We build glass machinery to order, about 20 lines a year, each for one glass processor. These customers make architectural and security glass and now lay it up by hand. That leaves dust in the laminate, and heavy panes are dangerous to handle.

They need a laminated glass production line. It must wash and dry flat panes, bring them together with plastic film between them, and deliver stacks with the air out and the edges sealed, ready for the customer's own autoclave. Two or three people run it in a heated hall. They must be able to cross the line without walking round it, and to reach the wet parts for cleaning. Three grades of film should be at hand. Security glass is built up in layers, so a part-built stack must sometimes be lifted too.

The line stands between a loading table and an autoclave conveyor, which fix the glass height.

| Item | Target or limit |
|---|---|
| Largest pane | 2500 mm wide, 3200 mm long |
| Smallest pane | 650 x 650 mm |
| Single pane thickness | 3 to 19 mm |
| Finished stack | up to 70 mm thick |
| Heaviest stack, also when lifted | 900 kg |
| Film roll | 2500 mm wide, 250 kg |
| Washing speed | 6 m/min |
| Sealing speed, two 3 mm panes | 2 m/min |
| Underside of glass | 860 mm above floor |
| Floor space | 31 x 5 m |
| Clear height, anything raised | 3.5 m |
| Total mass | 18 t |
| Supply | 380 V, 50 Hz, 138.6 kW connected; air 0.6 to 0.8 MPa; water 3/4 inch |
| Stop or supply failure | lifted glass stays up |
| Access | EN ISO 14122 |

## Design

**What the glass asks for**

A 2500 x 3200 mm pane weighs 20 kg per millimetre of thickness, so 900 kg is a stack 45 mm thick. That stack sizes the lifter and tables. The 3 mm pane sets the washer's lowest position, and the 650 mm pane limits the gaps between rollers.

**Flat, and sealed between rolls**

Washing on edge saves floor, but film is laid on a flat pane, so every pane would have to be tilted. The glass therefore stays flat throughout.

Vacuum bags could draw out the air. At 2 m/min a 3200 mm stack leaves every 1.6 minutes, so with half an hour in the bag about 19 bags would be in use. Two ovens, each followed by a pair of nip rolls, work continuously instead.

The order is infeed, washer, outfeed, three 3600 mm tables (buffer, positioning, lay-up), a transition conveyor and the press. The film holder stands over the transition, so film is drawn back over the lay-up table.

**Washing without losing small panes**

Three brushes below and three above scrub the glass, and four air knives dry it. The brush motors turn at 1430 rpm through 75 and 180 mm pulleys, which gives 596 rpm. The upper brushes, knives and pinch rollers share one top frame. Four screw jacks set it to the pane's thickness and raise it 400 mm for cleaning. One worm turn lifts 1 mm, so at 187 rpm the full lift takes about two minutes.

Between the brushes the rollers lie up to 380 mm apart, but a lower brush carries the pane midway. Past the brushes the widest gaps are 280 mm at the second knife and 281 mm at the washer's exit. Any pane over 561 mm long therefore always has two supports.

One side shaft with mitre gears turns the 29 lower rollers. At the motor's 250 N m the 25 mm shaft sees 16T/πd³ = 81 MPa, before the effect of its pin hole. The driven sprocket is cross-pinned: 21 kN per shear plane x 25 mm carries 525 N m.

**Keeping the tables flat**

The tables use 25 mm shafts at 180 mm pitch, with bought 85 mm wheels. Under the 900 kg stack each shaft carries about 500 N. Over the full 2600 mm it would sag about 28 mm, so an acetal saddle supports it in the middle. The shaft's own sag then falls below 1 mm, or to about 1.2 mm under a 70 mm stack, plus 0.3 mm of play. The 50 mm middle rail under the saddle and the cross tubes that carry it bend too, by several millimetres, and most of all over the transition's single 2.3 m bay; this must be worked out for the whole frame and measured under load. Feet under the middle posts and another cross tube in that bay would stiffen it.

A table gearmotor gives 250 N m / 0.0425 m = 5.9 kN of pull. The stack needs about 0.9 kN, taking 5% drag and 0.5 m/s².

On the positioning table 88 castors rise between the wheels, so a person can push the pane against four edge wheels. Four 100 mm cylinders lift 18.8 kN; stack and bed weigh about 11.5 kN.

**Carrying 900 kg from table to table**

A jib crane beside the line would need 2.6 m of reach. That puts 8.83 kN x 2.6 m = 23 kN m on one foundation and turns the pane by almost 90 degrees. A bridge on two runways keeps the pane square and loads six columns mainly downward. Its 4400 mm of travel covers the 3600 mm between tables.

Sixteen cups of 1600 N hold 25.6 kN, 2.9 times the stack's weight. A 3 mm pane of full length overhangs the outer cups by 631 mm and sees 3ρgL²/t = 10 MPa.

With the cup frame the lift is about 10.4 kN. One 160 mm cylinder pulls 11.3 kN at 0.6 MPa, too little margin, and would pull off centre. Two stand diagonally opposite. Four racks, with pinions on two chained shafts, keep the frame level. Each girder, 200 x 100 x 6 mm, sees 5.2 kN at 1200 mm from the rail: 4.4 kN m on 172 cm³ is 26 MPa.

Full air pressure on the lowering side would push the bridge off its rails. At 0.1 MPa the two cylinders push only 4 kN, less than the bridge's weight of about 6.5 kN.

The travel motor gives 130 N m / 0.09 m = 1.4 kN at 0.5 m/s. The right rail guides the wheels; the left is 10 mm narrower and takes up errors in gauge. Loaded, the bridge carries about 0.5 x 1730 x 0.5² = 216 J into two buffers of 500 J each.

**Heat and pressure**

Two 3 mm panes at 2 m/min need 5 m²/min x 15 kg/m² x 0.84 kJ/kg K x 50 K = 52.5 kW. The ovens hold 48 quartz tubes of 2 kW, 96 kW in all, which leaves room for losses.

Each nip has two 200 mm cylinders, 37.7 kN together, or 15 N per millimetre of width. Screw jacks set the least gap from 6 to 80 mm. The glass lifts the roll off the jacks' nuts, so air sets the force. Two 3 mm panes are barely thicker than the least gap, so there the soft coverings may give way first; this is to be tested. If they do, the jacks' stop collars must let the rolls come closer than 6 mm. Air must be held at 0.6 MPa: at 0.8 MPa one cylinder gives 25.1 kN, more than its 25 kN jack.

The roll journals bend in reverse at every turn. They are S355, 140 mm thick at the weld, where 18.85 kN x 267.5 mm gives 19 MPa. The 88 mm neck sees 39 MPa. The rolls' own weight adds a little to both. The 300 mm rolls turn at 2.8 rpm, or 2.6 m/min.

**Making twenty a year**

Twenty lines don't repay moulds or castings. Frames are S235 tube, mostly 50 x 50 x 3 mm, sawn, drilled, welded and painted. This also keeps mass down. Wet casings, tanks and knives are stainless 304, laser-cut and folded, so their shapes are open bends with separate ends. Rollers are sawn tube with turned, welded journals and bonded coverings. Nip bearing blocks are milled, because the upper ones slide in the stands.

Gearmotors, jacks, cylinders, bearings, chains, cups and the 1121 wheels per line are bought. The tables, ovens and washer rollers share one gearmotor type.

**Leads that must move**

An energy chain in the left runway carries the bridge's cable and air tube. Hanging loops of cable and water hose follow the washer top through its 400 mm. Most other leads run under the frames to the terminal boxes.

**Assembly and service**

Frames are welded and painted whole, then levelled. Rollers drop in with their bearings. The washer top is lowered onto its jacks, and the bridge onto its rails. The energy chain goes in from the side afterwards. Lids lift off by hand, link belts come out without stripping shafts, and heaters withdraw from the left. Laser-cut edges must be deburred by hand before painting.

**Check against the brief**

- Largest pane: met on rollers, tables and nips. Edge wheels 60 mm across would set its edge 1270 mm from the line's middle, 20 mm past the rolls' ends, and that strip wouldn't be pressed. At 100 mm across they set it at 1300 - 50 = 1250 mm, flush with the rolls. Such a pane must be loaded 5 mm left of the middle, which leaves 5 mm to the wheels and 5 mm to the washer's left wall; whether it runs that true is to be tested. The 5 mm along its left edge pass beside the brushes' ends and aren't scrubbed; whether the water alone cleans them is to be tested too, and if not, the brushes must reach 5 mm further left. If it runs further right, a pane under 10 mm thick slides beneath the edge wheels, and the rising castors would break it against them. A sensor at this edge must block the castors; until it is fitted, whoever raises them must first see that the edge is clear.
- Smallest pane: met on rollers, wheels and castors; missed at the lifter. On castor rows 360 mm apart a pane under 720 mm long could land on one row and tip, so two more rows among the last three carry it where it stops. Edge wheels 1440 mm apart would meet a small pane once at most and not square it, so a fourth stands 360 mm before the last. Set against them, the pane passes beside the glass sensors that look up 255 mm left of the middle. From the positioning table on, a second set therefore looks up 905 mm right of it. The lifter can grip a 650 mm pane with only one ball-jointed cup, so it may tilt there. So may a pane 1000 mm wide against the edge wheels, which meets only the right-hand line of cups, 235 mm off its middle. A second line of four, 270 mm further in, and two more cups that make a square there would hold both. The vacuum distributor's sixteen outlets are all taken, so the supply of these six and their share of each stack must be worked out first.
- Pane thickness: met; the washer top starts at 3 mm and rises.
- Stack of 70 mm: met; the nips open to 80 mm and the oven mouths to 100 mm.
- 900 kg: met by calculation for a bonded stack under all sixteen cups; a load test is due. Missed for loose layers, as the cups hold only the top pane, and for a 70 mm stack 1600 mm wide. That meets eight cups, which hold only 1.45 times its weight; EN 13155 asks for 2. Against the edge wheels its inner cups would carry 1.8 kN each and let go. Arms must carry such stacks and loose layers from below; their way in must still be found, as the tables' covers lie only 2.5 mm under the glass.
- Film roll: met, three spindles; 250 kg gives about 115 MPa in the tube, half of S235's yield of 235 MPa.
- Washing speed: 7.5 m/min at 50 Hz, met; cleanliness to be tested.
- Sealing speed: the rolls reach 2.6 m/min; heating and edge seal to be tested.
- Glass height: met, 860 mm.
- Floor: met in use, 28.1 x 4.43 m, including boxes and air tubes. Drawing an upper heater out through the oven's casing needs another 1.9 m on the left, 1.3 m of it beyond the 5 m. Can the buyer keep that free?
- Height: met, 3.11 m with the washer top raised.
- Mass: estimated at 15.3 t; to be weighed.
- Supply: the rated powers of motors and heaters total 138.2 kW, about 138.5 kW with controls. That keeps within 138.6 kW only as installed power: the motors' losses come on top and exceed the last 0.1 kW, so with everything at full load the line draws too much. The buyer must say which is meant; if it is the draw, the controls must keep some heaters off. Air: met, as the cylinders give their rated forces at 0.6 MPa and the regulators take 1 MPa. Water: met, through a 3/4 inch valve.
- Lifted glass stays up: check valves hold the cylinders, and a reservoir holds the vacuum; holding time to be tested.
- Reach for cleaning: not shown. The lids open the washer from above, and the raised top leaves 200 mm between the glass line and its side casings, but the middle lies 1.65 m in. Whether a hand brush or lance gets there must be tried.
- Two or three people: not shown; loading, positioning, film and lifting must be timed against the line's speeds.
- Access: met in the crossover's sizes; its strength is to be tested before handover. It stands 1.35 m up, where grab posts alone would let people fall, and a 430 mm walkway would be narrower than the 500 mm that the standard allows at the least. The walkway is therefore 600 mm clear, between guard rails 1100 mm high with knee rails and toe plates. At 300 N per metre a guard post sees 330 N m, which on 4.7 cm³ is 70 MPa. The ladders lean at 70 degrees, where the standard asks for treads at least 80 mm deep and at most 250 mm apart, so 30 mm rungs won't do. They are stepladders with handrails on both sides and 100 mm treads, 226 mm apart. Grit in the paint roughens deck and treads.

Two further weak spots remain. The slots beside the nip stands, 75 mm wide, are open and let a hand reach towards the rolls, so guarding is missed there. The guards must be worked out round the cables and the bridging rollers' bearings. The short cup frame also rules out long, thin panes: at 6 m the overhang is 2.03 m, and a 12 mm pane would see 25 MPa. Such work needs a longer frame.

The nip guards, the arms, the six further cups and the castors' edge sensor aren't yet in the model that follows. Next:

1. Work out the guards and close the nip slots.
2. Work out the arms and the load for each stack size; add the cups and the edge sensor.

Both hold up its release.

design.py (build123d, millimetres) builds the pieces and their assembly, and ends with product, the parts list, where each made piece names the folder of its shop programs. Part 1 of 6:

FILE: design.py
"""Flat laminated glass line for panes to 2500 wide: washer, wheel tables, suction gantry, film holder and heated press.

x runs across the line, y along the flow from the front of the infeed, z up from the floor.
"""
import math
from collections import defaultdict, namedtuple
from contextlib import contextmanager

from build123d import *


def spaced(count, pitch, middle=0):
    return [middle + (k - (count - 1) / 2) * pitch for k in range(count)]


def square(side, z=0):
    return [(x, y, z) for x in spaced(2, side) for y in spaced(2, side)]


# --- The line
PASS = 860  # underside of the glass
WIDTH = 2500
ROLLER_D = 85  # rollers and carrying wheels
AXIS = PASS - ROLLER_D / 2
SHAFT_D = 25
SKIN, BEND_R = 1.5, 3  # covers and casings

# --- Frames of square tube
TUBE, TUBE_WALL = 50, 3
PLATE, NUT_T = 12, 20  # bearing bars and brackets, nut plates
VENT = 3
FRAME_LOW, LEG_INSET = 160, 50
TIE_FACE = LEG_INSET + TUBE / 2
FOOT_D, FOOT_H = 90, 190

# --- Insert bearings UCP205 and UCFL205
PILLOW_H, PILLOW_L, PILLOW_W, PILLOW_BOLTS, PILLOW_FOOT = 36.5, 140, 38, 105, 15
FLANGE_L, FLANGE_BOLTS, FLANGE_FOOT, FLANGE_MID = 130, 99, 13, 19
PILLOW_SLOT, FLANGE_HOLE = (18, 13), 16
HOUSING_D, HOUSING_W = 68, 27
INSERT_D, INSERT_L, INSERT_GRIP, INSERT_PLAY = 33.7, 34, 0.04, 0.1
BALL_ROW_D, BALL_ROW_W = 47, 8
SEAT = AXIS - PILLOW_H
FRAME_TOP = SEAT - PLATE
FRAME_H = FRAME_TOP - FRAME_LOW
LOW_RAIL, TOP_RAIL = FRAME_LOW + TUBE / 2, FRAME_TOP - TUBE / 2
SHAFT_SLOT = 32

# --- Rollers: a tube with welded journals and a bonded covering; journal ends are measured from the middle of the line
CORE_D, CORE_WALL = 60, 4
PLUG_D, PLUG_L, PLUG_PROUD = 51.8, 40, 6
SHORT_END, IDLE_END, DRIVE_END, LONG_END = 1356, 1406, 1463, 1556
BOND = 0.1

# --- Chain ISO 606 08B-1 on sprockets of 15 teeth
TEETH, PITCH_D, TIP_D, TOOTH_W, ROLLER_SEAT = 15, 61.08, 66.2, 7.2, 8.6
CHAIN_W, CHAIN_INNER, CHAIN_H = 17, 7.75, 11.8
HUB_D, SPROCKET_L, SET_AT = 45, 28, 16
KEY_W, KEY_PROUD = 8, 3  # DIN 6885
LINE_CHAIN, DRIVE_CHAIN = 45, 74  # chain planes, outward from the middle of the side rail
PIN_D, PIN_L, WORM_PIN_D, WORM_PIN_L = 8, 40, 5, 24  # ISO 8752
RIVET_HOLE, RIVET_L, RIVET_NECK = 9, 11.5, 5
MOTOR_PLATE_W, MOTOR_PLATE_T, MOTOR_DROP, MOTOR_AHEAD, TAKE_UP = 160, 8, 317.5, 405, 20
MOTOR_Z = AXIS - MOTOR_DROP
OUTPUT_L, OUTPUT_CHAIN = 56, DRIVE_CHAIN - TUBE / 2
GUARD_SCREWS = [(-68, 150), (68, 150)]

# --- Worm gearmotors: centre distance, flange neck, flange square, bolt square, bolt, motor diameter and length, output diameter
Gear = namedtuple("Gear", "centres neck flange bolts bolt motor_d motor_l output")
GEAR_40 = Gear(40, 35, 90, 66, 8, 120, 200, 45)
GEAR_63 = Gear(63, 35, 110, 84, 8, 150, 300, 45)
GEAR_75 = Gear(75, 35, 120, 90, 8, 175, 290, SHAFT_D)
GEAR_110 = Gear(110, 120, 180, 144, 12, 175, 340, 75)
SLEEVE_PROUD, SLEEVE_PIN = 30, 20

# --- Air cylinders: bore, stroke, cap square, cap length, body length, bolt square, bolt, rod, rod thread
Air = namedtuple("Air", "bore stroke cap cap_l length bolts bolt rod thread")
ROD_THREAD_L, ROD_PAD_T = 20, 25

# --- Worm screw jacks, 25 kN, Tr30x6, 6:1
JACK_D, JACK_H, JACK_BASE, JACK_FOOT, JACK_BOLTS, JACK_SCREW = 96, 110, (120, 160), 15, 132, 30
WORM_OFF, WORM_Z, WORM_D, WORM_STUB, WORM_IN = 40, 50, 15, 100, 40
JACK_TURN = 360  # degrees of the worm for a millimetre of lift
JACK_KEY_W, JACK_KEY_DEEP, JACK_KEY_L = 6, 4, 30  # only in the gap jacks, whose screws no load keeps from turning

# --- Electrical fittings
BOX_W, BOX_H, BOX_D, BOX_LUG = 240, 200, 130, 12
STOP_W, STOP_D, STOP_FLOOR, STOP_SCREWS = 68, 53, 8, [(-20, -27), (20, 27)]
PANEL_W, PANEL_T, PANEL_BOX, PANEL_STOP = 300, 6, 230, 430
EARTH_AT = (100, 70)
AIR_PANEL_W, PANEL_VALVES, PANEL_REGULATOR, UNIT_SCREWS = 220, 110, 360, 170
SENSOR_D, SENSOR_OUT, SENSOR_X, RIGHT_SENSOR_X = 18, 75, -255, 905  # a glass sensor looks up between the last two shafts, clear of their wheels

COARSE = {4: 0.7, 5: 0.8, 6: 1, 8: 1.25, 10: 1.5, 12: 1.75, 16: 2, 20: 2.5, 24: 3}  # ISO 261
CLEAR = {4: 4.5, 5: 5.5, 6: 6.6, 8: 9, 10: 11, 12: 13.5, 16: 17.5, 20: 22}  # ISO 273

S235, DC01, INOX, C45, SHAFTING = "mild steel S235", "steel DC01", "stainless steel 304", "steel C45", "hardened shaft steel"
PALE, WHITE, YELLOW = "#ccd0d8 paint", "#eeedf2 paint", "#f0d000 paint"
TEAL, BLUE, BRIGHT, ZINC = "#128a8c paint", "#1d456e paint", "stainless steel", "zinc steel"
RIGHT, LEFT, BACK, FRONT, UP, DOWN = (1, 0, 0), (-1, 0, 0), (0, 1, 0), (0, -1, 0), (0, 0, 1), (0, 0, -1)
SIDES = (-1, 1)

# --- Wheel tables and transition conveyor
TABLE_Y, TABLE_L, TRANSITION_L, TABLE_HALF = 5310, 3600, 2400, 1300
SHAFT_PITCH, TABLE_SHAFTS, TRANSITION_SHAFTS = 180, 20, 13
SHAFT_L, SHAFT_SHIFT = 2700, 30
WHEEL_W, WHEEL_PITCH, WHEEL_GRIP = 30, 145, 0.06
STAGGERED_WHEELS = [spaced(17, WHEEL_PITCH, s * WHEEL_PITCH / 4) for s in SIDES]  # on odd and even shafts
BED_WHEELS, LAY_UP_WHEELS = [spaced(16, WHEEL_PITCH)], [spaced(12, 210)]  # in line
COVER_OUT, COVER_TOP, COVER_SKIRT, COVER_LEG = 90, -2.5, -110, -130  # from the rail's middle and from the glass
COVER_SCREWS = 1080
SADDLE_W, SADDLE_FOOT, SADDLE_SCREWS = 20, 15, 1080
TABLE_GUARD_L, TABLE_GUARD_H, TABLE_GUARD_T, GUARD_FLANGE, GUARD_BEHIND = 700, 605, 2.5, 30, 110  # its middle lies behind the gearmotor
TABLE_GUARD_DEEP = COVER_OUT - TUBE / 2 - MOTOR_PLATE_T - SKIN - 1
TABLE_GUARD_SCREWS = [(u, FRAME_LOW + FRAME_H / 2 - MOTOR_Z) for u in spaced(2, TABLE_GUARD_L + GUARD_FLANGE, GUARD_BEHIND)]
CHAIN_TRAY_W, CHAIN_TRAY_T = 60, 3
BOX_AHEAD, AIR_AHEAD = 880, 1350  # the panels, from the table's rear

# --- Caster bed of the positioning table
CASTOR_D, CASTOR_W, CASTOR_H, CASTOR_SUNK = 125, 32, 170, 5
CASTOR_COLUMNS = spaced(8, 2 * WHEEL_PITCH)
CASTOR_ROWS = [*spaced(9, 2 * SHAFT_PITCH, 1980), 2880, 3240]  # the last two carry a short pane where it stops
BED_BAR, BED_BEAM_W, BED_BEAM_H, BED_BEAM_L, BED_X, BED_LIFTS = 30, 60, 120, 3000, 800, (1080, 2880)
BED_TOP = PASS - CASTOR_SUNK - CASTOR_H
BED_LOW = BED_TOP - BED_BAR - BED_BEAM_H
BED_AIR = Air(100, 30, 112, 48, 168, 89, 10, 25, 20)  # ISO 15552
BED_AIR_Z = FRAME_LOW + TUBE + PLATE + BED_AIR.length
EDGE_OUT, EDGE_ROWS, EDGE_D, EDGE_STEM, EDGE_TREAD = 0, [CASTOR_ROWS[k] for k in (0, 4, 7, 8)], 100, 28, (10, 55)  # from the rail's middle; the tread meets the raised pane
BED_ROD = BED_LOW - ROD_PAD_T - BED_AIR_Z

# --- Infeed and outfeed
FEED_L, FEED_HALF, FEED_GAP = 1440, 1385, 10
FEED_ROWS = spaced(10, 142, FEED_L / 2)
FEED_COVER_TOP, FEED_COVER_H, FEED_SCREWS = 900, 200, spaced(2, 852)
NARROW_COVER_W, WIDE_COVER_W, NARROW_LIP = 146, 240, 50
FEED_BAR_Y, FEED_BAR_W, FEED_BAR_H = (FEED_ROWS[0] + FEED_ROWS[1]) / 2, 25, 80
HOOD_Y, HOOD_L, HOOD_H, HOOD_KNEE, HOOD_SLANT = 1130, 290, 205, 105, 80
HOOD_LEFT, HOOD_RIGHT, HOOD_KNOBS, HOOD_KNOB_Y = -1365, 1275, spaced(2, 2300), 210
RINSE_Y, RINSE_Z, RINSE_OUT = 130, 135, 175  # in the hood's end
PIPE_D, PIPE_WALL, JET, JET_PITCH, JETS = 25, 2, 2, 200, 13
VALVE_L = 70
TRAY_Y, TRAY_L, TRAY_DEEP, TRAY_HALF, TRAY_BEARERS = FEED_ROWS[7], 426, 76, 1270, 300
STUB_L, STANDPIPE_AT, TRAY_LEVEL = 100, (-900, 71), 66

# --- Side shaft with mitre gears
SIDE_X, SIDE_FROM, SIDE_TO = -1480, 95, 5290
SIDE_BEARING, SIDE_CHAIN_Y = 80, FEED_ROWS[6] + 88  # behind a roller
BRACKET_L, BRACKET_W, GEAR_TRAY_W, GEAR_TRAY_Z = 150, 50, 178, 750
SIDE_MOTOR_X = -FEED_HALF - TUBE / 2 - MOTOR_PLATE_W / 2
MITRE_M, MITRE_TEETH, MITRE_FACE, MITRE_BACK, MITRE_SET, MITRE_PLAY = 3, 20, 12, 60, 50, 0.35

# --- Washer: y from its front
WASHER_Y, WASHER_L = FEED_L + FEED_GAP, 2400
OUTFEED_Y = WASHER_Y + WASHER_L + FEED_GAP
WASH_ROWS, PINCH_ROWS = (70, 212, 580, 960, 1330, 1500, 1750, 1930, 2210), (212, 580, 960, 1330, 1750)  # the smallest pane passes the knives on two rollers
BRUSH_ROWS, BRUSH_D, THINNEST = (390, 770, 1150), 160, 3
BRUSH_BITE, PINCH_BITE = 1.25, 0.5  # bristles and rubber press into the pane's thickness
LOW_BRUSH, TOP_BRUSH, PINCH = BRUSH_BITE - BRUSH_D / 2, THINNEST - BRUSH_BITE + BRUSH_D / 2, THINNEST - PINCH_BITE + ROLLER_D / 2  # above the glass line
WALL_X, WALL_T, WALL_LOW, WALL_STEP, WALL_DRY = 1260, 12, -270, 1600, -150
SPRAY_AHEAD, LOW_SPRAY, TOP_SPRAY, SPRAY_OUT = 100, -170, 170, 60
KNIFE_ROWS, KNIFE_W, KNIFE_BACK, KNIFE_NOSE, KNIFE_GAP, KNIFE_T = (1635, 2035), 130, 50, 85, 6, 2
KNIFE_SLOTS, KNIFE_SLOT_L, KNIFE_SLOT_W = spaced(10, 248), 240, 2
HOSE_D, DUCT_WALL, RISER_X, RISER_L, ELBOW_L = 100, 2, 1020, 380, 150
PAN_ROWS, PAN_L, PAN_DEEP, DRAIN_D, DRAIN_Y = (580, 1250), 660, 60, 60, 150
TANK_ROWS, TANK_W, TANK_L, TANK_H, TANK_X, TANK_BEARERS = (560, 1515), 1600, 560, 300, -350, ((360, 760), (1330, 1700))
PUMP_X, PUMP_PLATE_W, PUMP_PLATE_T, PUMP_D, PUMP_BOLTS, PUMP_OUTLET = -1000, 200, 10, 110, 140, (-120, 0, 27)
OUTLET_D, OUTLET_PITCH, UNION_L, TAIL_PITCH, TAIL_END = 26.4, 1.814, 14, 45, 85  # G3/4
TANK_OVERFLOW, TANK_DRAIN, FLOAT_Y = (190, 250), (-120, 20), -210

# --- Brush drives: link V-belts in grooves ISO 4183 SPZ, tightened by taking out links; motors IEC 100L B3
BELT_W, BELT_H, BELT_ROOT, BELT_OVER, GROOVE_PITCH = 9.7, 8, 4.2, 2, 12
BRUSH_PULLEY, MOTOR_PULLEY, PULLEY_W, PULLEY_HUB, PULLEY_HUB_L = 180, 75, 28, 48, 16
MOTOR_H, MOTOR_D, MOTOR_L, MOTOR_SHAFT, MOTOR_SHAFT_L = 100, 180, 300, 28, 60
MOTOR_FEET, MOTOR_FOOT_T = [(x, y) for x in (-63, -203) for y in (-80, 80)], 13
LOW_PULLEY_X, TOP_PULLEY_X, PULLEY_ON = 1340, 1540, 45
LOW_MOTOR_Y, LOW_MOTOR_Z = 560, FRAME_LOW + TUBE + PLATE + MOTOR_H
TOP_MOTOR_ROWS, TOP_MOTOR_Z = (720, 1100), 1465
GUARD_X, GUARD_W, GUARD_FROM, GUARD_TO, GUARD_H, GUARD_CORNER = 1498, 120, 485, 1235, 365, 40
SIDE_GUARD_HALF, SIDE_GUARD_DEEP = 52, 58
GUARD_POSTS, GUARD_SLOT = [(-290, 290), (65, 60), (310, 300)], 88
LOWER_GUARD_SCREWS = [(u, v) for u in FEED_SCREWS for v in spaced(2, FRAME_H - TUBE)]

# --- Lifting top
TOP_Z, TOP_BEAM, TOP_BEAM_HALF, TOP_LIFT = 1250, 120, 1570, 400
MIDDLE_BEAM_Y, DECK_IN, DECK_OUT, DECK_T, SIDE_PLATE_LOW = 1410, 1200, 1460, 10, 8
APRON_H, APRON_L = 170, 1455
DECK_EARTH = 2230
LID_ROWS, LID_L, LID_HALF, LID_H, LID_RIB, LID_HANDLES = spaced(3, 410, 735), 404, 1225, 16, 30, spaced(2, 2250)
DRY_ROWS, DRY_RIGHT, DRY_H, DRY_HANDLES = spaced(2, 405, 1875), 890, 40, (-880, 805)
HANDLE_SPAN, HANDLE_H = 100, 42
CASING_IN, CASING_OUT, CASING_H, CASING_SEAM, CASING_SCREW_X = 1425, 1650, 590, 1470, 1445
CASING_EDGE, CASING_BAND = 18, (-125, -505)  # the raised band, below the top
CASING_SCREWS = (200, 1350, 1670, 2200)
JACK_X, JACK_ROWS, JACK_Z, COLUMN_W, COLUMN_CAP = 1520, (60, WASHER_L - 60), 610, 90, 15
LIFT_BEARER_Y, LIFT_MOTOR_X = 1900, -1170
LIFT_CHAIN_Y, CROSS_CHAIN_Y = [LIFT_BEARER_Y - TUBE / 2 - OUTPUT_CHAIN - y for y in (0, DRIVE_CHAIN - LINE_CHAIN)]  # motor to left shaft, left shaft to right
LIFT_SCREW_TOP = TOP_Z - TOP_BEAM - ROD_PAD_T - JACK_Z

# --- Carriers of the upper brushes
BRUSH_AIR = Air(50, 25, 66, 18, 75, 50, 8, 20, 16)
CARRIERS = (BRUSH_ROWS[:2], BRUSH_ROWS[2:])  # two hard brushes, one soft
SLIDER_X, SLIDER_LEG, SLIDER_LOW, SLIDER_ARCH, SLIDER_TOP = WALL_X + WALL_T + 0.5, 140, 40, 215, 330
CARRIER_TIE, CARRIER_TIE_Z, LUG_Z, BRUSH_AIR_X = 40, 260, 300, 1325
NECK_W, SHELF_W, SHELF_L = 160, 215, 200
SHELF_Z = TOP_MOTOR_Z - MOTOR_H - PLATE

# --- Blower box: from the middle of its floor
CABIN_W, CABIN_L, CABIN_H, CABIN_Z, CABIN_T, CABIN_FLOOR, CABIN_RETURN = 1150, 1020, 1160, 1500, 2, 10, 60
CABIN_Y = WASHER_L - CABIN_L / 2
STAND_TUBE, STAND_X = 60, 510
EYES = [(x, y) for x in spaced(2, CABIN_W - 2 * CABIN_T - TUBE) for y in spaced(2, CABIN_L - 2 * CABIN_T - TUBE)]
LINING, FAN_LEAD, GROMMET_D, GASKET_T, GASKET_GAP = 20, (-400, 12), 32, 10, 7
MANIFOLD_Y, MANIFOLD_Z, MANIFOLD_W, MANIFOLD_OUT, SPIGOTS, SPIGOT_L = -270, 370, 330, 70, square(160), 60
FILTER_Y, FILTER_Z, FILTER_W, FILTER_H, FILTER_OUT, FILTER_SCREWS = 20, 760, 700, 720, 50, spaced(2, 600)
LOUVRE_L, LOUVRE_W, LOUVRE_H, LOUVRE_COLUMNS, LOUVRE_ROWS = 280, 22, 10, spaced(2, 330), spaced(17, 36)
FAN_Z, FAN_R, FAN_W, FAN_WALL, FAN_INLET, FAN_OUTLET, FAN_MOUNT_H = 600, 340, 170, 4, 280, 220, 40
FAN_FLANGE = (FAN_W + 24, FAN_OUTLET + 24)
FAN_MOUNTS, FAN_BASE_T, IMPELLER_D, FAN_MOTOR_D, FAN_MOTOR_L = [(x, y) for x in (-230, 230) for y in (130, 640)], 10, 600, 315, 560

# --- Gantry portal
GANTRY_X, GANTRY_Y, COLUMN_PITCH = 2020, 12800, 3550
PILLAR_W, PILLAR_WALL, PILLAR_Z, PILLAR_PLATE = 160, 6, 125, 15
FLOOR_PLATE, FLOOR_PLATE_T, ANCHORS, SOLE_W, SOLE_BOLTS, STILT_D = 300, 20, 260, 250, 206, 35
CAP_L, CAP_BOLTS, GUSSET_H = 280, [(x, y) for x in (-55, 55) for y in (-112, 112)], 200
RUNWAY_Z, RUNWAY_H, RUNWAY_HALF, RUNWAY_WALL, RUNWAY_L = 1960, 180, 90, 8, 2 * COLUMN_PITCH + CAP_L
RUNWAY_TOP = RUNWAY_Z + RUNWAY_H
END_TIE_W, END_TIE_BOLTS = 70, 100
RAIL_W, RAIL_H, RAIL_FLOAT = 40, 30, 10  # the right rail guides; the left one is narrower and takes up the gauge's error
RACK_W, RACK_H, RACK_L, RACK_X, RACK_SCREWS, TRAVEL_PINION = 30, 27, 5600, 75, spaced(6, 1080), 180  # module 3
TRAVEL, STOP_POST_W, STOP_POST_T, STOP_POST_H, BUFFER_Z, SWITCH_Z = (-400, 4000), 80, 40, 230, 120, 195  # heights from the runway's top
BUFFER_D, BUFFER_L, BUFFER_STUD, BUFFER_STUD_L = 80, 100, 16, 35
GANTRY_PANEL_Z, TOW_OUT, TOW_W, TOW_Y = 600, 130, 30, 225

# --- Bridge: y from its middle
BRIDGE_Y, BRIDGE_Z, GIRDER_W, GIRDER_H, GIRDER_WALL, GIRDER_Y = 10975, 2212, 100, 200, 6, 825
CARRIAGE_HALF, CHEEK_L, CHEEK_T = 900, 240, 12
TRACK_WHEEL_D, TRACK_FLANGE_D, TRACK_WHEEL_W, TRACK_PLAY, AXLE_L, AXLE_GRIP = 160, 180, 70, 0.6, 176, 0.04
TRACK_WHEEL_Z = RUNWAY_TOP + RAIL_H + TRACK_WHEEL_D / 2
CROSS_Y, CROSS_Z, CROSS_HALF, TRAVEL_MOTOR_X = 475, RUNWAY_TOP + RACK_H + TRAVEL_PINION / 2, 2123, -150
PINION_GUARD, PINION_GUARD_W = [(200, -40), (200, 40), (30, 260), (-30, 260), (-200, 40), (-200, -40)], 75
LOW_PINION_GUARD = [(150, -40), (150, 10), (50, 110), (-50, 110), (-150, 10), (-150, -40)]
VALVE_DECK, VALVE_DECK_T, VALVES_AT, VACUUM_AT, BRIDGE_BOX_AT = (700, 480), 6, (-590, 120), (-330, 370), (-250, 120)
BEARING_PAD, BEARING_PAD_T, PINION_PIN = (140, 80), 15, 23

# --- Energy chain in the left runway's outer channel: y from its fixed end, which lies in the middle of the travel
DRAG_W, DRAG_H, DRAG_ROOM, DRAG_R, DRAG_OUT = 62, 23, 17, 63, 48
DRAG_END_L, DRAG_BAND, DRAG_SCREWS, DRAG_THREAD, DRAG_LEADS, DRAG_SPARE = 40, (16, "black plastic"), spaced(2, 46), 10, spaced(2, 14), 100
DRAG_Y, DRAG_Z = BRIDGE_Y + TOW_Y + sum(TRAVEL) / 2, RUNWAY_Z + RUNWAY_WALL + DRAG_H / 2
DRAG_LOOP = DRAG_SPARE - TRAVEL[0] / 2
TOW_Z, TOW_T, TOW_LEG, TOW_SCREWS = DRAG_Z + 2 * DRAG_R - DRAG_H / 2, 3, 50, (-20, -40)  # the angle under its towed end

# --- Cup lift
CUP_LIFT = (-220, 80)  # at the bottom the sprung cups press on the thinnest pane
HANGER_X, HANGER_W, HANGER_LOW = 1085, 100, 1190
GUIDE_X, GUIDE_OFF, GUIDE_D, GUIDE_L, GUIDE_TEETH_L, GUIDE_ROWS, GUIDE_PLATE = 985, 80, 30, 940, 380, (1440, 1820), 20
BUSH_D, BUSH_FLANGE, BUSH_L, BUSH_GRIP, GUIDE_PLAY = 40, 50, 40, 0.08, 0.4
LEVEL_Z, LEVEL_HALF, LEVEL_PINION, LEVEL_CHAIN_X = 2000, 1225, 132, -1215  # module 2
CUP_BAR_W, CUP_BAR_H, CUP_BAR_Z, CUP_ROWS, CUP_COLUMNS = 60, 80, 1230, spaced(4, 646), spaced(4, 2 * GUIDE_X / 3)
CUP_D, CUP_H, CUP_Z = 160, 28, 1078
DISTRIBUTOR_L, DISTRIBUTOR_H = 150, 30
CUP_STEM = CUP_BAR_Z - NUT_T - CUP_Z - CUP_H
LIFT_AIR = Air(160, 300, 180, 50, 440, 140, 16, 40, 24)
LIFT_AIR_X, LIFT_AIR_Z, LIFT_ROD, LIFT_SHELF_W, LIFT_SHELF_T = 820, 2300, 145, 200, 20
REAR_AIR_Z = 1960  # a second cylinder, diagonally opposite behind the rear girder, brings the pull to the middle of the pane
SHELF_REACH, FITTING_HOLE = CUP_ROWS[-1] - GIRDER_Y - GIRDER_W / 2, 36

# --- Film holder over the transition conveyor, and crossover over its joint with the press
FILM_Y, FILM_L, FILM_IN, FILM_OUT, FILM_TOP = 17350, 1100, 1495, 1850, 1780
FILM_ROWS, FILM_GUIDE_Z, FILM_LEVELS = spaced(3, 400), 1030, (LOW_RAIL, 950, FILM_TOP - TUBE / 2)
HANDWHEEL_D, HANDWHEEL_X, SPINDLE_L = 200, 1550, 2900
WALK_Y, WALK_W, WALK_Z, WALK_HALF, WALK_T = 18400, 720, 1350, 1500, 4
LADDER_LEAN, TREAD_W, TREAD_H = 20, 100, 40
TREADS = [k * (WALK_Z + WALK_T) / 6 - TREAD_H / 2 for k in range(1, 6)]  # six equal rises
FENCE_Y, FENCE_TUBE, FENCE_H, FENCE_KNEE, TOE_H, TOE_T = 325, 40, 1100, 600, 100, 5  # heights from the walkway
HANDRAIL_OUT, HANDRAIL_Z, HANDRAIL_L, HANDRAIL_ROWS, HANDRAIL_T = 204, 1270, 1150, (780, 1180), 8  # square to the stringer, 150 beyond the treads' edges

# --- Heated press: lead-in, preheating oven, first nip, main oven, second nip, run-out
PRESS_Y, APPROACH_L, OVEN_L, NIP_GAP = TABLE_Y + 3 * TABLE_L + TRANSITION_L + FEED_GAP, 390, 4000, 400
OVEN_PITCH, APPROACH_PITCH, APPROACH_SCREWS = 200, 210, spaced(2, 100)
OVEN_ROWS, APPROACH_ROWS = spaced(20, OVEN_PITCH, OVEN_L / 2), spaced(2, APPROACH_PITCH, APPROACH_L / 2)
OVEN_HOOD_L, OVEN_HALF, OVEN_TOP, OVEN_SKIRT, OVEN_MOUTH = 1980, 1480, 340, -120, 100  # heights from the glass line
REFLECTOR_HALF, WOOL, LOW_REFLECTOR, REFLECTOR_T = 1300, 50, -230, 1.5
HEATERS, HEATER_D, HEATER_L, HEATER_HIGH, HEATER_LOW, HOLDER_T, HOLDER_H = spaced(6, 310), 16, 2630, 170, -180, 20, 50
HOLDER_EARTH, HATCH, HATCH_WINDOW, HATCH_SCREWS, CHAIN_GUIDE = 310, (1760, 130), (1640, 90), spaced(2, 1720), (20, 30)

# --- Nip stands: y from the rolls' axes
NIP_D, NIP_CORE, NIP_WALL, NIP_OPEN = 300, 270, 12, (6, 80)
NIP_HUB_L, NIP_NECK, NIP_SEAT, NIP_END, NIP_END_L, NIP_KEY, NIP_KEY_SUNK = 60, 88, 80, 50, 145, (14, 9, 100), 5.5  # key DIN 6885
NIP_PLUG, NIP_PLUG_PROUD, NIP_CONE_END, NIP_BEVEL = 140, 20, 130, 10  # the journal is thick where it is welded
NIP_BEARING_D, NIP_BEARING_W, NIP_SHOULDER, NIP_RACE, NIP_GRIP = 140, 33, 126, 104, 0.02  # 22216
STAND_HALF, TOWER_W, TOWER_GAP, TOWER_T, TOWER_TOP, TOWER_BASE = 1510, 270, 200, 25, 1860, (380, 380)
BLOCK_T, BLOCK_NEAR, BLOCK_FAR, BLOCK_PLAY, BLOCK_BOLTS = 50, 100, 200, 0.4, spaced(2, 110)
GIB_W, GIB_T, GIB_L, PAD_W, PAD_IN, PAD_OUT = 30, 15, 800, 160, 150, 50
GAP_JACK_IN, GAP_JACK_Z, JACK_SHELF, SHELF_BOLTS, HEAD_BOLTS = 105, 1570, (-190, -22), (-110, -50), spaced(2, 240)
TOWER_COVER_H, TOWER_COVER_SCREW = (235, 500), 120  # inner, outer
YOKE_W, YOKE_H, STAND_TIE_W, STAND_TIE_H, STAND_TIE_WALL, STAND_TIE_TOP = 120, 80, 80, 120, 5, 1350
STAND_TIE_Z, STAND_TIE_BOLTS = STAND_TIE_TOP - STAND_TIE_H / 2, [(-100, -25), (-100, 25)]
BRIDGING_D, BRIDGING_X = 70, 1390  # a small roller on each side of a nip carries short panes over
BRIDGING_Y, BRIDGING_Z = TOWER_GAP / 2 + TOWER_T + PILLOW_H, PASS - BRIDGING_D / 2
NIP_FLOAT, CUSHION_D, CUSHION_L, HANGER_NUT_H, YOKE_END_T = 16, 50, 50, 20, 20  # the jacks set the least gap, and the glass lifts the roll off their nuts
NIP_AIR = Air(200, 100, 220, 55, 240, 170, 16, 40, 24)
DIAL_D, DIAL_X, GAP_MOTOR_X = 210, 0, 75
LOW_ROLL, TOP_ROLL = PASS - NIP_D / 2, PASS + NIP_OPEN[0] + NIP_D / 2
PAD_TOP = TOP_ROLL + BLOCK_FAR + TOWER_T
GAP_SHAFT_Z = GAP_JACK_Z - WORM_Z

# --- Cables and hoses: diameter and look
MOTOR_CABLE, BLOWER_CABLE, TRAILING_CABLE, SIGNAL_CABLE, HEATER_LEAD = (10, "grey rubber"), (20, "grey rubber"), (12, "black rubber"), (5, "black rubber"), (5, "white rubber")
AIR_TUBE, CROSS_TUBE, VACUUM_TUBE, WATER_HOSE, AIR_HOSE = (12, "#1593d2 plastic"), (16, "#1593d2 plastic"), (8, "#d8dadf plastic"), (PIPE_D, "#d9d4b8 plastic"), (HOSE_D, "#bfdfcf plastic")
EARTH_LEAD, FILL_TUBE = (5, "#7fb52a plastic"), (12, "#d9d4b8 plastic")
CABLE_BEND = 3.4  # diameters
UNDER, GLAND_PITCH = FRAME_LOW - 25, 22  # leads are tied under the frames
CROSS_TUBE_ROWS = (580, 1290)
LOW_HOSES = (((1030, 1850), (1470, 1640), (1775, 1315), (1960, 820), (1990, 440), (1790, 215), (1480, 320)),
             ((1030, 1830), (1450, 1620), (1750, 1260), (1860, 850), (1850, 480), (1650, 290), (1400, 330)))  # x, z


# --- Sketches and features that many pieces share


def at_x(x=0):
    return Plane.YZ.offset(x)


def at_y(y=0):  # its normal points to -y
    return Plane.XZ.offset(-y)


def at_z(z=0):
    return Plane.XY.offset(z)


def oblong(plane, w, h, corner=0, at=((0, 0),)):
    with BuildSketch(plane, mode=Mode.PRIVATE) as sketch:
        with Locations(*at):
            RectangleRounded(w, h, corner) if corner else Rectangle(w, h)
    return sketch.sketch


def panel(plane, u0, v0, u1, v1):
    return oblong(plane, abs(u1 - u0), abs(v1 - v0), at=[((u0 + u1) / 2, (v0 + v1) / 2)])


def disc(plane, d, bore=0, at=((0, 0),)):
    with BuildSketch(plane, mode=Mode.PRIVATE) as sketch:
        with Locations(*at):
            Circle(d / 2)
            if bore:
                Circle(bore / 2, mode=Mode.SUBTRACT)
    return sketch.sketch


def slots(plane, length, width, at=((0, 0),)):
    """Round-ended slots along the plane's y."""
    with BuildSketch(plane, mode=Mode.PRIVATE) as sketch:
        with Locations(*at):
            SlotOverall(length, width, rotation=90)
    return sketch.sketch


def outline(plane, *corners):
    with BuildSketch(plane, mode=Mode.PRIVATE) as sketch:
        Polygon(*corners, align=None)
    return sketch.sketch


def mirrored(*half):
    """The corners of a symmetric outline, from those of one half."""
    return [*half, *[(-u, v) for u, v in reversed(half) if u]]


def hexagon(plane, flats):
    with BuildSketch(plane, mode=Mode.PRIVATE) as sketch:
        RegularPolygon(flats / 2, 6, major_radius=False)
    return sketch.sketch


def folded(plane, t, *path, radius=BEND_R):
    """Section of a folded sheet. The metal lies left of the path."""
    face = [Vector(p) for p in path]
    runs = [(b - a).normalized() for a, b in zip(face, face[1:])]
    lefts = [Vector(-r.Y, r.X) for r in (runs[0], *runs, runs[-1])]
    back = [p + (a + b) * (t / (1 + a.dot(b))) for p, a, b in zip(face, lefts, lefts[1:])]
    with BuildSketch(plane, mode=Mode.PRIVATE) as sketch:
        Polygon(*face, *reversed(back), align=None)
        for p, q, a, b in zip(face[1:], back[1:], runs, runs[1:]):
            outside, inside = (p, q) if a.cross(b).Z > 0 else (q, p)
            fillet(sketch.vertices().sort_by_distance(inside)[0], radius)
            fillet(sketch.vertices().sort_by_distance(outside)[0], radius + t)
    return sketch.sketch


def wrap(plane, wheels, grow):
    """What a belt encloses round wheels (u, v, diameter), listed anticlockwise, grown outward."""
    rounds = [(Vector(u, v), d / 2 + grow) for u, v, d in wheels]
    pairs = list(zip(rounds, rounds[1:] + rounds[:1]))
    normals = [(q - p).normalized().rotate(Axis.Z, -math.degrees(math.acos((r - s) / (q - p).length))) for (p, r), (q, s) in pairs]
    with BuildSketch(plane, mode=Mode.PRIVATE) as sketch:
        with BuildLine():
            for ((p, r), (q, s)), n, following in zip(pairs, normals, normals[1:] + normals[:1]):
                run = Line(p + n * r, q + n * s)
                TangentArc(run @ 1, q + following * s, tangent=run % 1)
        make_face()
    return sketch.sketch


def cut(sketch, depth, both=False):
    extrude(sketch, depth, both=both, mode=Mode.SUBTRACT)


def drill(points, way, d, depth):
    with Locations(*[Plane(p, z_dir=way).location for p in points]):
        Cylinder(d / 2, depth, align=(Align.CENTER, Align.CENTER, Align.MIN), mode=Mode.SUBTRACT)


def turn(*profile):
    """A solid of revolution about z through (diameter, z) corners."""
    revolve(outline(Plane.XZ, *[(d / 2, z) for d, z in profile]), Axis.Z)


def box_tube(plane, w, h, wall, length, vent=True):
    """EN 10219 hollow section, centred on the plane, with a vent for welding in its lower wall."""
    with BuildSketch(plane, mode=Mode.PRIVATE) as section:
        RectangleRounded(w, h, 1.5 * wall)
        RectangleRounded(w - 2 * wall, h - 2 * wall, 0.5 * wall, mode=Mode.SUBTRACT)
    extrude(section.sketch, length / 2, both=True)
    if vent:
        drill([plane.from_local_coords((0, -h / 2, length // 8))], plane.y_dir, VENT, wall)


def frame_tube(plane, length):
    box_tube(plane, TUBE, TUBE, TUBE_WALL, length)


def post(w, h, wall, length):
    """An upright hollow section, centred on the origin; its vent looks to the back."""
    box_tube(Plane.XY.rotated((0, 0, 180)), w, h, wall, length)


def hexagon_bolt(d, length, flats, head):
    extrude(hexagon(at_z(), flats), head)
    extrude(disc(at_z(), d), -length)


def flange_bolt(d, length, flats, head, flange):
    hexagon_bolt(d, length, flats, head)
    extrude(disc(at_z(), flange), 0.2 * d)


def button_screw(length):
    turn((0, -length), (6, -length), (6, 0), (10.5, 0), (9.5, 1.3), (4.6, 3.3), (0, 3.3))
    cut(hexagon(at_z(3.3), 3.9), -2)


def spring_pin(d, length):
    # as it sits in its hole, without its tapered ends
    extrude(disc(at_z(), d, 0.6 * d), length / 2, both=True)
    cut(panel(at_z(), -d / 16, 0, d / 16, -d), length, both=True)


def cross_holes(plane, heights, d=PIN_D):
    """Pin holes through a shaft or hub that lies along z."""
    cut(disc(plane, d, at=[(0, z) for z in heights]), HUB_D, both=True)


def unit_foot():
    extrude(oblong(at_z(), UNIT_SCREWS + 24, 90), 4)
    drill([(x, 0, 0) for x in spaced(2, UNIT_SCREWS)], UP, CLEAR[6], 4)


def cap_screw(d, length, head_d, key):
    turn((0, -length), (d, -length), (d, 0), (head_d, 0), (head_d, d), (0, d))
    cut(hexagon(at_z(d), key), -d / 2)


def chain(*sprockets):  # link plates drawn as two endless bands with a back
    wheels = [(u, v, PITCH_D) for u, v in sprockets]
    extrude(wrap(at_z(), wheels, CHAIN_H / 2), CHAIN_W / 2, both=True)
    cut(wrap(at_z(), wheels, -CHAIN_H / 2), CHAIN_W / 2, both=True)
    cut(wrap(at_z(), wheels, (TIP_D - PITCH_D) / 2 + 0.1), CHAIN_INNER / 2, both=True)


def keyed_bore(d, set_at):
    """A finished bore along z, with a keyway toward +y and an M8 set screw toward +x."""
    cut(disc(at_z(), d), 100, both=True)
    cut(panel(at_z(), -KEY_W / 2, 0, KEY_W / 2, d / 2 + KEY_PROUD + 0.3), 100, both=True)
    drill([(0, 0, set_at)], RIGHT, 8, d / 2 + 11)


def motor_body(plane, d, length):
    """End shield, finned stator, fan cowl and terminal box of an IEC motor, along the plane's normal."""
    extrude(disc(plane, 0.96 * d), 0.1 * length)
    with BuildSketch(plane.offset(0.1 * length), mode=Mode.PRIVATE) as fins:
        Circle(0.42 * d)
        with PolarLocations(0.44 * d, 20):
            Rectangle(0.1 * d, 0.03 * d)
    extrude(fins.sketch, 0.62 * length)
    extrude(disc(plane.offset(0.72 * length), d), 0.23 * length)
    extrude(disc(plane.offset(0.95 * length), d), 0.05 * length, taper=40)
    extrude(oblong(plane.offset(0.2 * length), 0.54 * d, 0.36 * d, 4, at=[(0, 0.56 * d)]), 0.54 * d)


def gear_middle(gear):
    return -gear.neck - 0.8 * gear.centres


def gear_terminal(gear):
    """Where the lead enters the terminal box."""
    return (1.2 * gear.centres + 0.2 * gear.motor_l + 0.27 * gear.motor_d, -gear.centres, gear_middle(gear) - 0.74 * gear.motor_d)


def gearmotor(gear):
    """Flange on z = 0, output toward +z, worm under it at -y, motor toward +x."""
    a = gear.centres
    extrude(oblong(at_z(), gear.flange, gear.flange, 10), -gear.neck)
    extrude(oblong(at_z(-gear.neck), 2.1 * a, 2.6 * a, a / 2, at=[(0, -a / 4)]), -1.6 * a)
    worm = Plane((0, -a, gear_middle(gear)), x_dir=FRONT, z_dir=RIGHT)
    extrude(disc(worm, 1.2 * a), 1.2 * a, both=True)
    motor_body(worm.offset(1.2 * a), gear.motor_d, gear.motor_l)
    cut(disc(at_z(), gear.output + 0.2), -gear.neck - 1.6 * a)
    drill(square(gear.bolts), DOWN, gear.bolt, 2 * gear.bolt)


def solid_output(gear):
    turn((0, -gear.neck - 1.5 * gear.centres), (gear.output, -gear.neck - 1.5 * gear.centres), (gear.output, OUTPUT_L - 1), (gear.output - 2, OUTPUT_L), (0, OUTPUT_L))
    extrude(panel(at_z(OUTPUT_L - 4), -KEY_W / 2, 0, KEY_W / 2, gear.output / 2 + KEY_PROUD), -32)


def hollow_output(gear):
    extrude(disc(at_z(SLEEVE_PROUD), gear.output, SHAFT_D), -SLEEVE_PROUD - gear.neck - 1.6 * gear.centres)
    cross_holes(at_x(), [SLEEVE_PIN])


def gear_seat(gear, t):
    drill([(0, 0, 0)], UP, gear.output + 10, t)
    drill(square(gear.bolts), UP, CLEAR[gear.bolt], t)


def slotted_seat():
    """The gearmotor slides down in it to tighten its chain."""
    for width, at in ((GEAR_75.output + 10, [(0, 0)]), (CLEAR[GEAR_75.bolt], square(GEAR_75.bolts))):
        cut(slots(at_z(), width + TAKE_UP, width, at), MOTOR_PLATE_T)


def rod_thread(air):
    return max(ROD_THREAD_L, air.thread)


def cylinder_barrel(air):
    """Front face on z = 0, the rod leaves toward +z."""
    for z in (0, air.cap_l - air.length):
        extrude(oblong(at_z(z), air.cap, air.cap, air.cap / 10), -air.cap_l)
    extrude(disc(at_z(), air.bore + 8), -air.length)
    extrude(disc(at_z(), air.bolt + 1, at=square(air.bolts)), -air.length)  # tie rods
    cut(disc(at_z(-air.cap_l), air.bore), 2 * air.cap_l - air.length)
    cut(disc(at_z(), air.rod + 0.2), -air.cap_l)
    drill(square(air.bolts), DOWN, air.bolt, 2 * air.bolt)
    drill(square(air.bolts, -air.length), UP, air.bolt, 2 * air.bolt)


def cylinder_rod(air, out, shoulder):
    """Piston and rod, run out by so much of the stroke, with the thread's shoulder at that z."""
    back = air.cap_l - air.length + out
    front = out - air.cap_l - air.stroke
    tip = shoulder + rod_thread(air)
    turn((0, back), (air.bore - 0.2, back), (air.bore - 0.2, front), (air.rod, front), (air.rod, shoulder), (air.thread, shoulder), (air.thread, tip), (0, tip))


def jack_housing():
    """Foot on z = 0, screw along z, worm along y at x = WORM_OFF, bolts on y."""
    extrude(oblong(at_z(), *JACK_BASE, 12), JACK_FOOT)
    extrude(disc(at_z(), JACK_D - 2), JACK_H)
    extrude(disc(at_y(), 52, at=[(WORM_OFF, WORM_Z)]), JACK_D / 2 + 2, both=True)
    cut(disc(at_z(), JACK_SCREW + 0.2), JACK_H)
    cut(disc(at_y(), WORM_D + 0.2, at=[(WORM_OFF, WORM_Z)]), JACK_D, both=True)
    cut(disc(at_y(), 2 * WORM_OFF - JACK_SCREW - 1, at=[(WORM_OFF, WORM_Z)]), 20.1, both=True)
    drill(jack_bolts(0), UP, CLEAR[12], JACK_FOOT)


def jack_bolts(z):
    return [(0, y, z) for y in spaced(2, JACK_BOLTS)]


def jack_screw(tail, shoulder, end=ROD_THREAD_L):
    """The lead screw, drawn plain, with a stop collar at its tail and an M20 end."""
    tip = shoulder + end
    turn((0, -tail - 10), (JACK_SCREW + 10, -tail - 10), (JACK_SCREW + 10, -tail), (JACK_SCREW, -tail), (JACK_SCREW, shoulder), (20, shoulder), (20, tip), (0, tip))


def jack_worm():  # worm and wheel teeth are not drawn; the stub points to +z
    extrude(disc(at_z(-JACK_D / 2), WORM_D - 0.05), JACK_D / 2 + WORM_STUB)
    extrude(disc(at_z(), 2 * WORM_OFF - JACK_SCREW - 2), 20, both=True)
    cross_holes(at_x(), [WORM_STUB - WORM_IN / 2], WORM_PIN_D)


def jack_link(span):
    """A shaft whose reamed ends are pinned over the worm stubs of two jacks, span apart."""
    half = span / 2 - WORM_STUB + WORM_IN
    extrude(disc(at_z(), SHAFT_D), half, both=True)
    for s in SIDES:
        drill([(0, 0, s * half)], (0, 0, -s), WORM_D, WORM_IN + 5)
    cross_holes(at_x(), spaced(2, 2 * half - WORM_IN), WORM_PIN_D)


# --- The list of pieces

pieces = {}


def title(make):
    return " ".join("M" + w[1:] if w[0] == "m" and w[1].isdigit() else w for w in make.__name__[5:].capitalize().split("_"))


def made(material, finish, **more):
    def enter(make):
        pieces[title(make)] = {"folder": make.__name__[5:], "material": material, "finish": finish, **more}
        return make
    return enter


def bought(name, material=None, finish=None, grams=None, threads=None):
    def enter(make):
        entry = {"bought": name, "material": material, "finish": finish, "grams": grams, "threads": threads}
        pieces[title(make)] = {key: value for key, value in entry.items() if value}
        return make
    return enter


def tapped(points, way, d, depth):
    return [{"male": False, "d": d, "pitch": COARSE[d], "from": list(p), "to": list(Vector(p) + Vector(way) * depth)} for p in points]


def stud(d, z0, z1, pitch=None):
    return [{"male": True, "d": d, "pitch": pitch or COARSE[d], "from": [0, 0, z0], "to": [0, 0, z1]}]


def gear_threads(gear):
    return tapped(square(gear.bolts), DOWN, gear.bolt, 2 * gear.bolt)


def air_threads(air):
    return tapped(square(air.bolts), DOWN, air.bolt, 2 * air.bolt) + tapped(square(air.bolts, -air.length), UP, air.bolt, 2 * air.bolt)


# --- Standard parts


@bought("ISO4017 M10x25")
def make_bolt_m10x25():
    with BuildPart() as piece:
        hexagon_bolt(10, 25, 16, 6.4)
    return piece.part


@bought("ISO4017 M12x25")
def make_bolt_m12x25():
    with BuildPart() as piece:
        hexagon_bolt(12, 25, 18, 7.5)
    return piece.part


@bought("hex flange bolt M10 x 25, serrated, class 8.8, zinc plated, DIN 6921", "steel", ZINC, 30, stud(10, -3, -25))
def make_pillow_bolt():
    with BuildPart() as piece:
        flange_bolt(10, 25, 15, 9.2, 22.3)
    return piece.part


@bought("hex flange bolt M12 x 25, serrated, class 8.8, zinc plated, DIN 6921", "steel", ZINC, 45, stud(12, -3, -25))
def make_flange_bolt():
    with BuildPart() as piece:
        flange_bolt(12, 25, 16, 11.5, 26.6)
    return piece.part


@bought("ISO4017 M12x30")
def make_bolt_m12x30():
    with BuildPart() as piece:
        hexagon_bolt(12, 30, 18, 7.5)
    return piece.part


@bought("ISO4017 M12x40")
def make_bolt_m12x40():
    with BuildPart() as piece:
        hexagon_bolt(12, 40, 18, 7.5)
    return piece.part


@bought("ISO4762 M12x70")
def make_screw_m12x70():
    with BuildPart() as piece:
        cap_screw(12, 70, 18, 10)
    return piece.part


@bought("ISO4017 M16x45")
def make_bolt_m16x45():
    with BuildPart() as piece:
        hexagon_bolt(16, 45, 24, 10)
    return piece.part


@bought("ISO4762 M4x12")
def make_screw_m4x12():
    with BuildPart() as piece:
        cap_screw(4, 12, 7, 3)
    return piece.part


@bought("socket cap screw M6 x 30 with captive washer 18 x 1.6, ISO 10644", "steel", ZINC, 11, stud(6, 0, 1.6 - 30))
def make_saddle_screw():
    with BuildPart() as piece:
        turn((0, 1.6 - 30), (6, 1.6 - 30), (6, 0), (18, 0), (18, 1.6), (10, 1.6), (10, 7.6), (0, 7.6))
        cut(hexagon(at_z(7.6), 5), -3)
    return piece.part


@bought("ISO4762 M8x20")
def make_screw_m8x20():
    with BuildPart() as piece:
        cap_screw(8, 20, 13, 6)
    return piece.part


@bought("ISO7380 M6x10")
def make_cover_screw():
    with BuildPart() as piece:
        button_screw(10)
    return piece.part


@bought("ISO7380 M6x16")
def make_long_cover_screw():
    with BuildPart() as piece:
        button_screw(16)
    return piece.part


@bought("blind rivet nut M6, reduced head, sheet 0.5-4, steel", "steel", ZINC, 3.4, tapped([(0, 0, -RIVET_NECK)], DOWN, 6, RIVET_L - RIVET_NECK))
def make_rivet_nut():  # as set, without its thin head and its fold
    with BuildPart() as piece:
        turn((7.2, 0), (RIVET_HOLE + 0.04, 0), (RIVET_HOLE + 0.04, -RIVET_L), (6, -RIVET_L), (6, -RIVET_NECK), (7.2, -RIVET_NECK))
    return piece.part


@bought("roll pin 8 x 40, heavy duty, 42 kN in double shear", "spring steel", "blackened steel", 8.9)
def make_hub_pin():
    with BuildPart() as piece:
        spring_pin(PIN_D, PIN_L)
    return piece.part


@bought("roll pin 5 x 24, heavy duty, 17 kN in double shear", "spring steel", "blackened steel", 2.2)
def make_worm_pin():
    with BuildPart() as piece:
        spring_pin(WORM_PIN_D, WORM_PIN_L)
    return piece.part


@bought("ISO4026 M8x10")
def make_set_screw():
    with BuildPart() as piece:
        turn((0, -10), (5, -10), (8, -8.5), (8, 0), (0, 0))
        cut(hexagon(at_z(), 4), -4)
    return piece.part


@bought("levelling foot M16 x 160 with lock nut, steel base 90, 1500 kg", "steel", ZINC, 770, stud(16, FRAME_LOW - NUT_T, FOOT_H))
def make_levelling_foot():
    with BuildPart() as piece:
        turn((0, 0), (FOOT_D, 0), (FOOT_D, 8), (32, 24), (16, 30), (16, FOOT_H), (0, FOOT_H))
        extrude(hexagon(at_z(FRAME_LOW - NUT_T), 24), -8)
    return piece.part


PILLOW = "pillow block P205 with sealed grub-screw insert UC205, shaft 25, 36.5 high, bolts 105 apart"
FLANGED = "oval flanged bearing unit FL205 with sealed grub-screw insert UC205, shaft 25, bolts 99 apart"


def insert_race(plane):
    cut(disc(plane, INSERT_D + INSERT_PLAY), INSERT_L, both=True)
    cut(disc(plane, BALL_ROW_D + 1), (BALL_ROW_W + INSERT_PLAY) / 2, both=True)


def insert_ring(plane):  # the balls are drawn as a collar on the inner ring
    extrude(disc(plane, INSERT_D, SHAFT_D - INSERT_GRIP), INSERT_L / 2, both=True)
    extrude(disc(plane, BALL_ROW_D, INSERT_D), BALL_ROW_W / 2, both=True)

@bought(PILLOW, "cast iron", "green paint", 680)
def make_pillow_block():
    with BuildPart() as piece:
        extrude(oblong(at_z(-PILLOW_H), PILLOW_W, PILLOW_L), PILLOW_FOOT)
        extrude(disc(at_x(), HOUSING_D), HOUSING_W / 2, both=True)
        extrude(panel(at_x(), -HOUSING_D / 2, -PILLOW_H, HOUSING_D / 2, 0), HOUSING_W / 2, both=True)
        insert_race(at_x())
        cut(slots(at_z(-PILLOW_H), *PILLOW_SLOT, [(0, y) for y in spaced(2, PILLOW_BOLTS)]), PILLOW_FOOT)  # they set the gears' backlash and the long chains' slack
    return piece.part


@bought(PILLOW, "bearing steel 100Cr6", "bright steel", 130)
def make_pillow_ring():
    with BuildPart() as piece:
        insert_ring(at_x())
    return piece.part


@bought(FLANGED, "cast iron", "green paint", 500)
def make_flange_bearing():
    with BuildPart() as piece:
        ear = FLANGE_L - FLANGE_BOLTS
        extrude(wrap(at_z(), [(FLANGE_BOLTS / 2, 0, ear), (0, 0, HOUSING_D), (-FLANGE_BOLTS / 2, 0, ear), (0, 0, HOUSING_D)], 0), FLANGE_FOOT)
        extrude(disc(at_z(), HOUSING_D - 4), HOUSING_W)
        insert_race(at_z(FLANGE_MID))
        drill([(x, 0, 0) for x in spaced(2, FLANGE_BOLTS)], UP, FLANGE_HOLE, FLANGE_FOOT)
    return piece.part


@bought(FLANGED, "bearing steel 100Cr6", "bright steel", 130)
def make_flange_ring():
    with BuildPart() as piece:
        insert_ring(at_z(FLANGE_MID))
    return piece.part


def sprocket_blank():
    with BuildSketch(mode=Mode.PRIVATE) as teeth:
        Circle(TIP_D / 2)
        with PolarLocations(PITCH_D / 2 + 1, TEETH):
            Circle(ROLLER_SEAT / 2 + 1, mode=Mode.SUBTRACT)
    extrude(teeth.sketch, TOOTH_W / 2, both=True)
    extrude(disc(at_z(), HUB_D), SPROCKET_L - TOOTH_W / 2)


@bought("sprocket 08B-1, 15 teeth, bore 25, keyway 8, set screw M8", C45, "steel", 303, tapped([(HUB_D / 2, 0, SET_AT)], LEFT, 8, 10))
def make_sprocket():
    with BuildPart() as piece:
        sprocket_blank()
        keyed_bore(SHAFT_D, SET_AT)
    return piece.part


@bought("sprocket 08B-1, 15 teeth, bore 25, cross hole 8", C45, "steel", 303)
def make_pinned_sprocket():
    with BuildPart() as piece:
        sprocket_blank()
        cut(disc(at_z(), SHAFT_D), SPROCKET_L, both=True)
        cross_holes(at_x(), [SET_AT])
    return piece.part


@bought("roller chain 08B-1, simplex, 96 pitches", "steel", "blackened steel", 850)
def make_drive_chain():
    with BuildPart() as piece:
        chain((0, 0), (MOTOR_AHEAD, MOTOR_DROP))
    return piece.part


CONVEYOR_DRIVE = "worm gear motor size 75, 50:1, 1.5 kW 380 V 3.7 A, 28 rpm, 250 N m"


@bought(CONVEYOR_DRIVE, "aluminium", BLUE, 24000, gear_threads(GEAR_75))
def make_conveyor_gearmotor():
    with BuildPart() as piece:
        gearmotor(GEAR_75)
    return piece.part


@bought(CONVEYOR_DRIVE, C45, "steel", 800)
def make_conveyor_output():
    with BuildPart() as piece:
        solid_output(GEAR_75)
    return piece.part


@bought("terminal box 240 x 200 x 130, IP65, with terminal blocks, earth stud, cable glands and a heavy-duty multipole connector", "steel", "#b9bcb4 paint", 3500)
def make_terminal_box():
    with BuildPart() as piece:
        extrude(oblong(at_z(), BOX_W, BOX_H, 6), BOX_D - 15)
        extrude(oblong(at_z(BOX_D), BOX_W + 4, BOX_H + 4, 8), -15)  # lid
        extrude(oblong(at_z(), BOX_W + 4 * BOX_LUG, 30), 4)  # lugs
        extrude(oblong(at_x(-BOX_W / 2), 45, 90, 6, at=[(BOX_H / 4, BOX_D / 2 - 5)]), -30)  # connector for the cabinet's cable
        drill([(s * (BOX_W / 2 + BOX_LUG), 0, 0) for s in SIDES], UP, CLEAR[6], 4)
    return piece.part


STOP = "emergency stop station 68 x 68, 40 mm head, 2 NC, 24 V"


@bought(STOP, "PC", "yellow plastic", 150)
def make_stop_station():
    with BuildPart() as piece:
        extrude(oblong(at_z(), STOP_W, STOP_W, 5), STOP_D)
        cut(disc(at_z(), CLEAR[4], at=STOP_SCREWS), STOP_D)
        cut(disc(at_z(STOP_FLOOR), 9, at=STOP_SCREWS), STOP_D)
    return piece.part


@bought(STOP, "PC", "red plastic", 30)
def make_stop_button():
    with BuildPart() as piece:
        turn((0, STOP_D), (29, STOP_D), (29, STOP_D + 20), (40, STOP_D + 22), (40, STOP_D + 33), (26, STOP_D + 39), (0, STOP_D + 39))
    return piece.part


@bought("photoelectric sensor M18 x 1, diffuse, 24 V PNP, with lock nut", "brass", "nickel", 80, stud(SENSOR_D, -PANEL_T, 40, 1))
def make_glass_sensor():
    with BuildPart() as piece:
        turn((0, -20), (SENSOR_D, -20), (SENSOR_D, 40), (0, 40))
        extrude(hexagon(at_z(-PANEL_T), 24), -4)
    return piece.part


@bought("valve island, three 5/3 solenoid valves 24 V with throttles, externally piloted check valves and a sandwich pressure regulator in each port B", "aluminium", "anodised aluminium", 2800)
def make_valve_island():
    with BuildPart() as piece:
        unit_foot()
        extrude(oblong(at_z(), 140, 90), 35)
        valves = spaced(3, 42)
        extrude(oblong(at_z(35), 34, 170, at=[(x, 0) for x in valves]), 55)
        extrude(disc(at_y(85), 24, at=[(x, 50) for x in valves]), -25)  # the regulators' locking knobs
    return piece.part


@bought("air filter regulator G1/2, to 1 MPa, with lock-out valve and gauge", "aluminium", "anodised aluminium", 1300)
def make_air_regulator():
    with BuildPart() as piece:
        unit_foot()
        extrude(oblong(at_z(), 130, 60), 70)
        extrude(disc(at_y(60), 50, at=[(0, 38)]), 190)  # knob and bowl
        extrude(disc(at_z(70), 44), 20)  # gauge
    return piece.part


# --- Pieces that all frames share


@made(S235, PALE)
def make_leg():
    with BuildPart() as piece:
        post(TUBE, TUBE, TUBE_WALL, FRAME_H)
    return piece.part


@made(S235, PALE)
def make_middle_post():
    with BuildPart() as piece:
        post(40, 40, TUBE_WALL, FRAME_H - 2 * TUBE)
    return piece.part


@made(S235, PALE)
def make_nut_plate():
    with BuildPart() as piece:
        extrude(oblong(at_z(), TUBE, TUBE, 1.5 * TUBE_WALL), NUT_T)
        drill([(0, 0, 0)], UP, 16, NUT_T)
    return piece.part


@made(S235, PALE)
def make_motor_plate():
    with BuildPart() as piece:
        extrude(panel(at_z(), -MOTOR_PLATE_W / 2, FRAME_LOW - MOTOR_Z, MOTOR_PLATE_W / 2, FRAME_TOP - MOTOR_Z), MOTOR_PLATE_T)
        slotted_seat()
        cut(disc(at_z(), 6, at=GUARD_SCREWS), MOTOR_PLATE_T)
    return piece.part


@made(S235, PALE)
def make_terminal_panel():
    with BuildPart() as piece:
        extrude(panel(at_z(), -PANEL_W / 2, 0, PANEL_W / 2, FRAME_H - 25), PANEL_T)
        drill([(s * (BOX_W / 2 + BOX_LUG), PANEL_BOX, 0) for s in SIDES], UP, 6, PANEL_T)
        drill([(x, PANEL_STOP + y, 0) for x, y in STOP_SCREWS], UP, 4, PANEL_T)
        drill([(*EARTH_AT, 0)], UP, 6, PANEL_T)
    return piece.part


@made(S235, PALE)
def make_air_panel():
    with BuildPart() as piece:
        extrude(panel(at_z(), -AIR_PANEL_W / 2, 0, AIR_PANEL_W / 2, FRAME_H - 25), PANEL_T)
        drill([(x, y, 0) for x in spaced(2, UNIT_SCREWS) for y in (PANEL_VALVES, PANEL_REGULATOR)], UP, 6, PANEL_T)
    return piece.part


@bought("earth stud M6 with toothed washer, ring terminal and nut", "brass", "brass", 12, stud(6, 0, -PANEL_T))
def make_earth_stud():
    with BuildPart() as piece:
        extrude(disc(at_z(-PANEL_T), 6), 20)
        extrude(hexagon(at_z(), 10), 10)
    return piece.part


@made(S235, PALE)
def make_sensor_bracket():
    with BuildPart() as piece:
        extrude(panel(at_z(), -20, -20, 20, SENSOR_OUT), -PANEL_T)
        drill([(0, 0, 0)], DOWN, SENSOR_D, PANEL_T)
    return piece.part


def guard_floor(half, deep, t):
    strip = extrude(panel(at_y(), -half, 0, half, deep), t)
    fillet(strip.edges().filter_by(Axis.Y).group_by(Axis.Z)[-1], BEND_R + t)


# --- Rollers


def journal(end):
    """z = 0 at the end of the core."""
    tip = end - WIDTH / 2
    turn((0, -PLUG_L), (PLUG_D - 2, -PLUG_L), (PLUG_D, 1 - PLUG_L), (PLUG_D, PLUG_PROUD), (SHAFT_D + 2, PLUG_PROUD), (SHAFT_D, PLUG_PROUD + 1),
         (SHAFT_D, tip - 1), (SHAFT_D - 2, tip), (0, tip))


@made(S235, PALE)
def make_roller_core():
    with BuildPart() as piece:
        extrude(disc(at_z(), CORE_D, CORE_D - 2 * CORE_WALL), WIDTH / 2, both=True)
        drill([(0, 0, 0)], RIGHT, VENT, CORE_D)
    return piece.part


@made(INOX, BRIGHT)
def make_short_journal():
    with BuildPart() as piece:
        journal(SHORT_END)
    return piece.part


@made(INOX, BRIGHT)
def make_idle_journal():
    with BuildPart() as piece:
        journal(IDLE_END)
    return piece.part


@made(INOX, BRIGHT)
def make_drive_journal():
    with BuildPart() as piece:
        journal(DRIVE_END)
    return piece.part
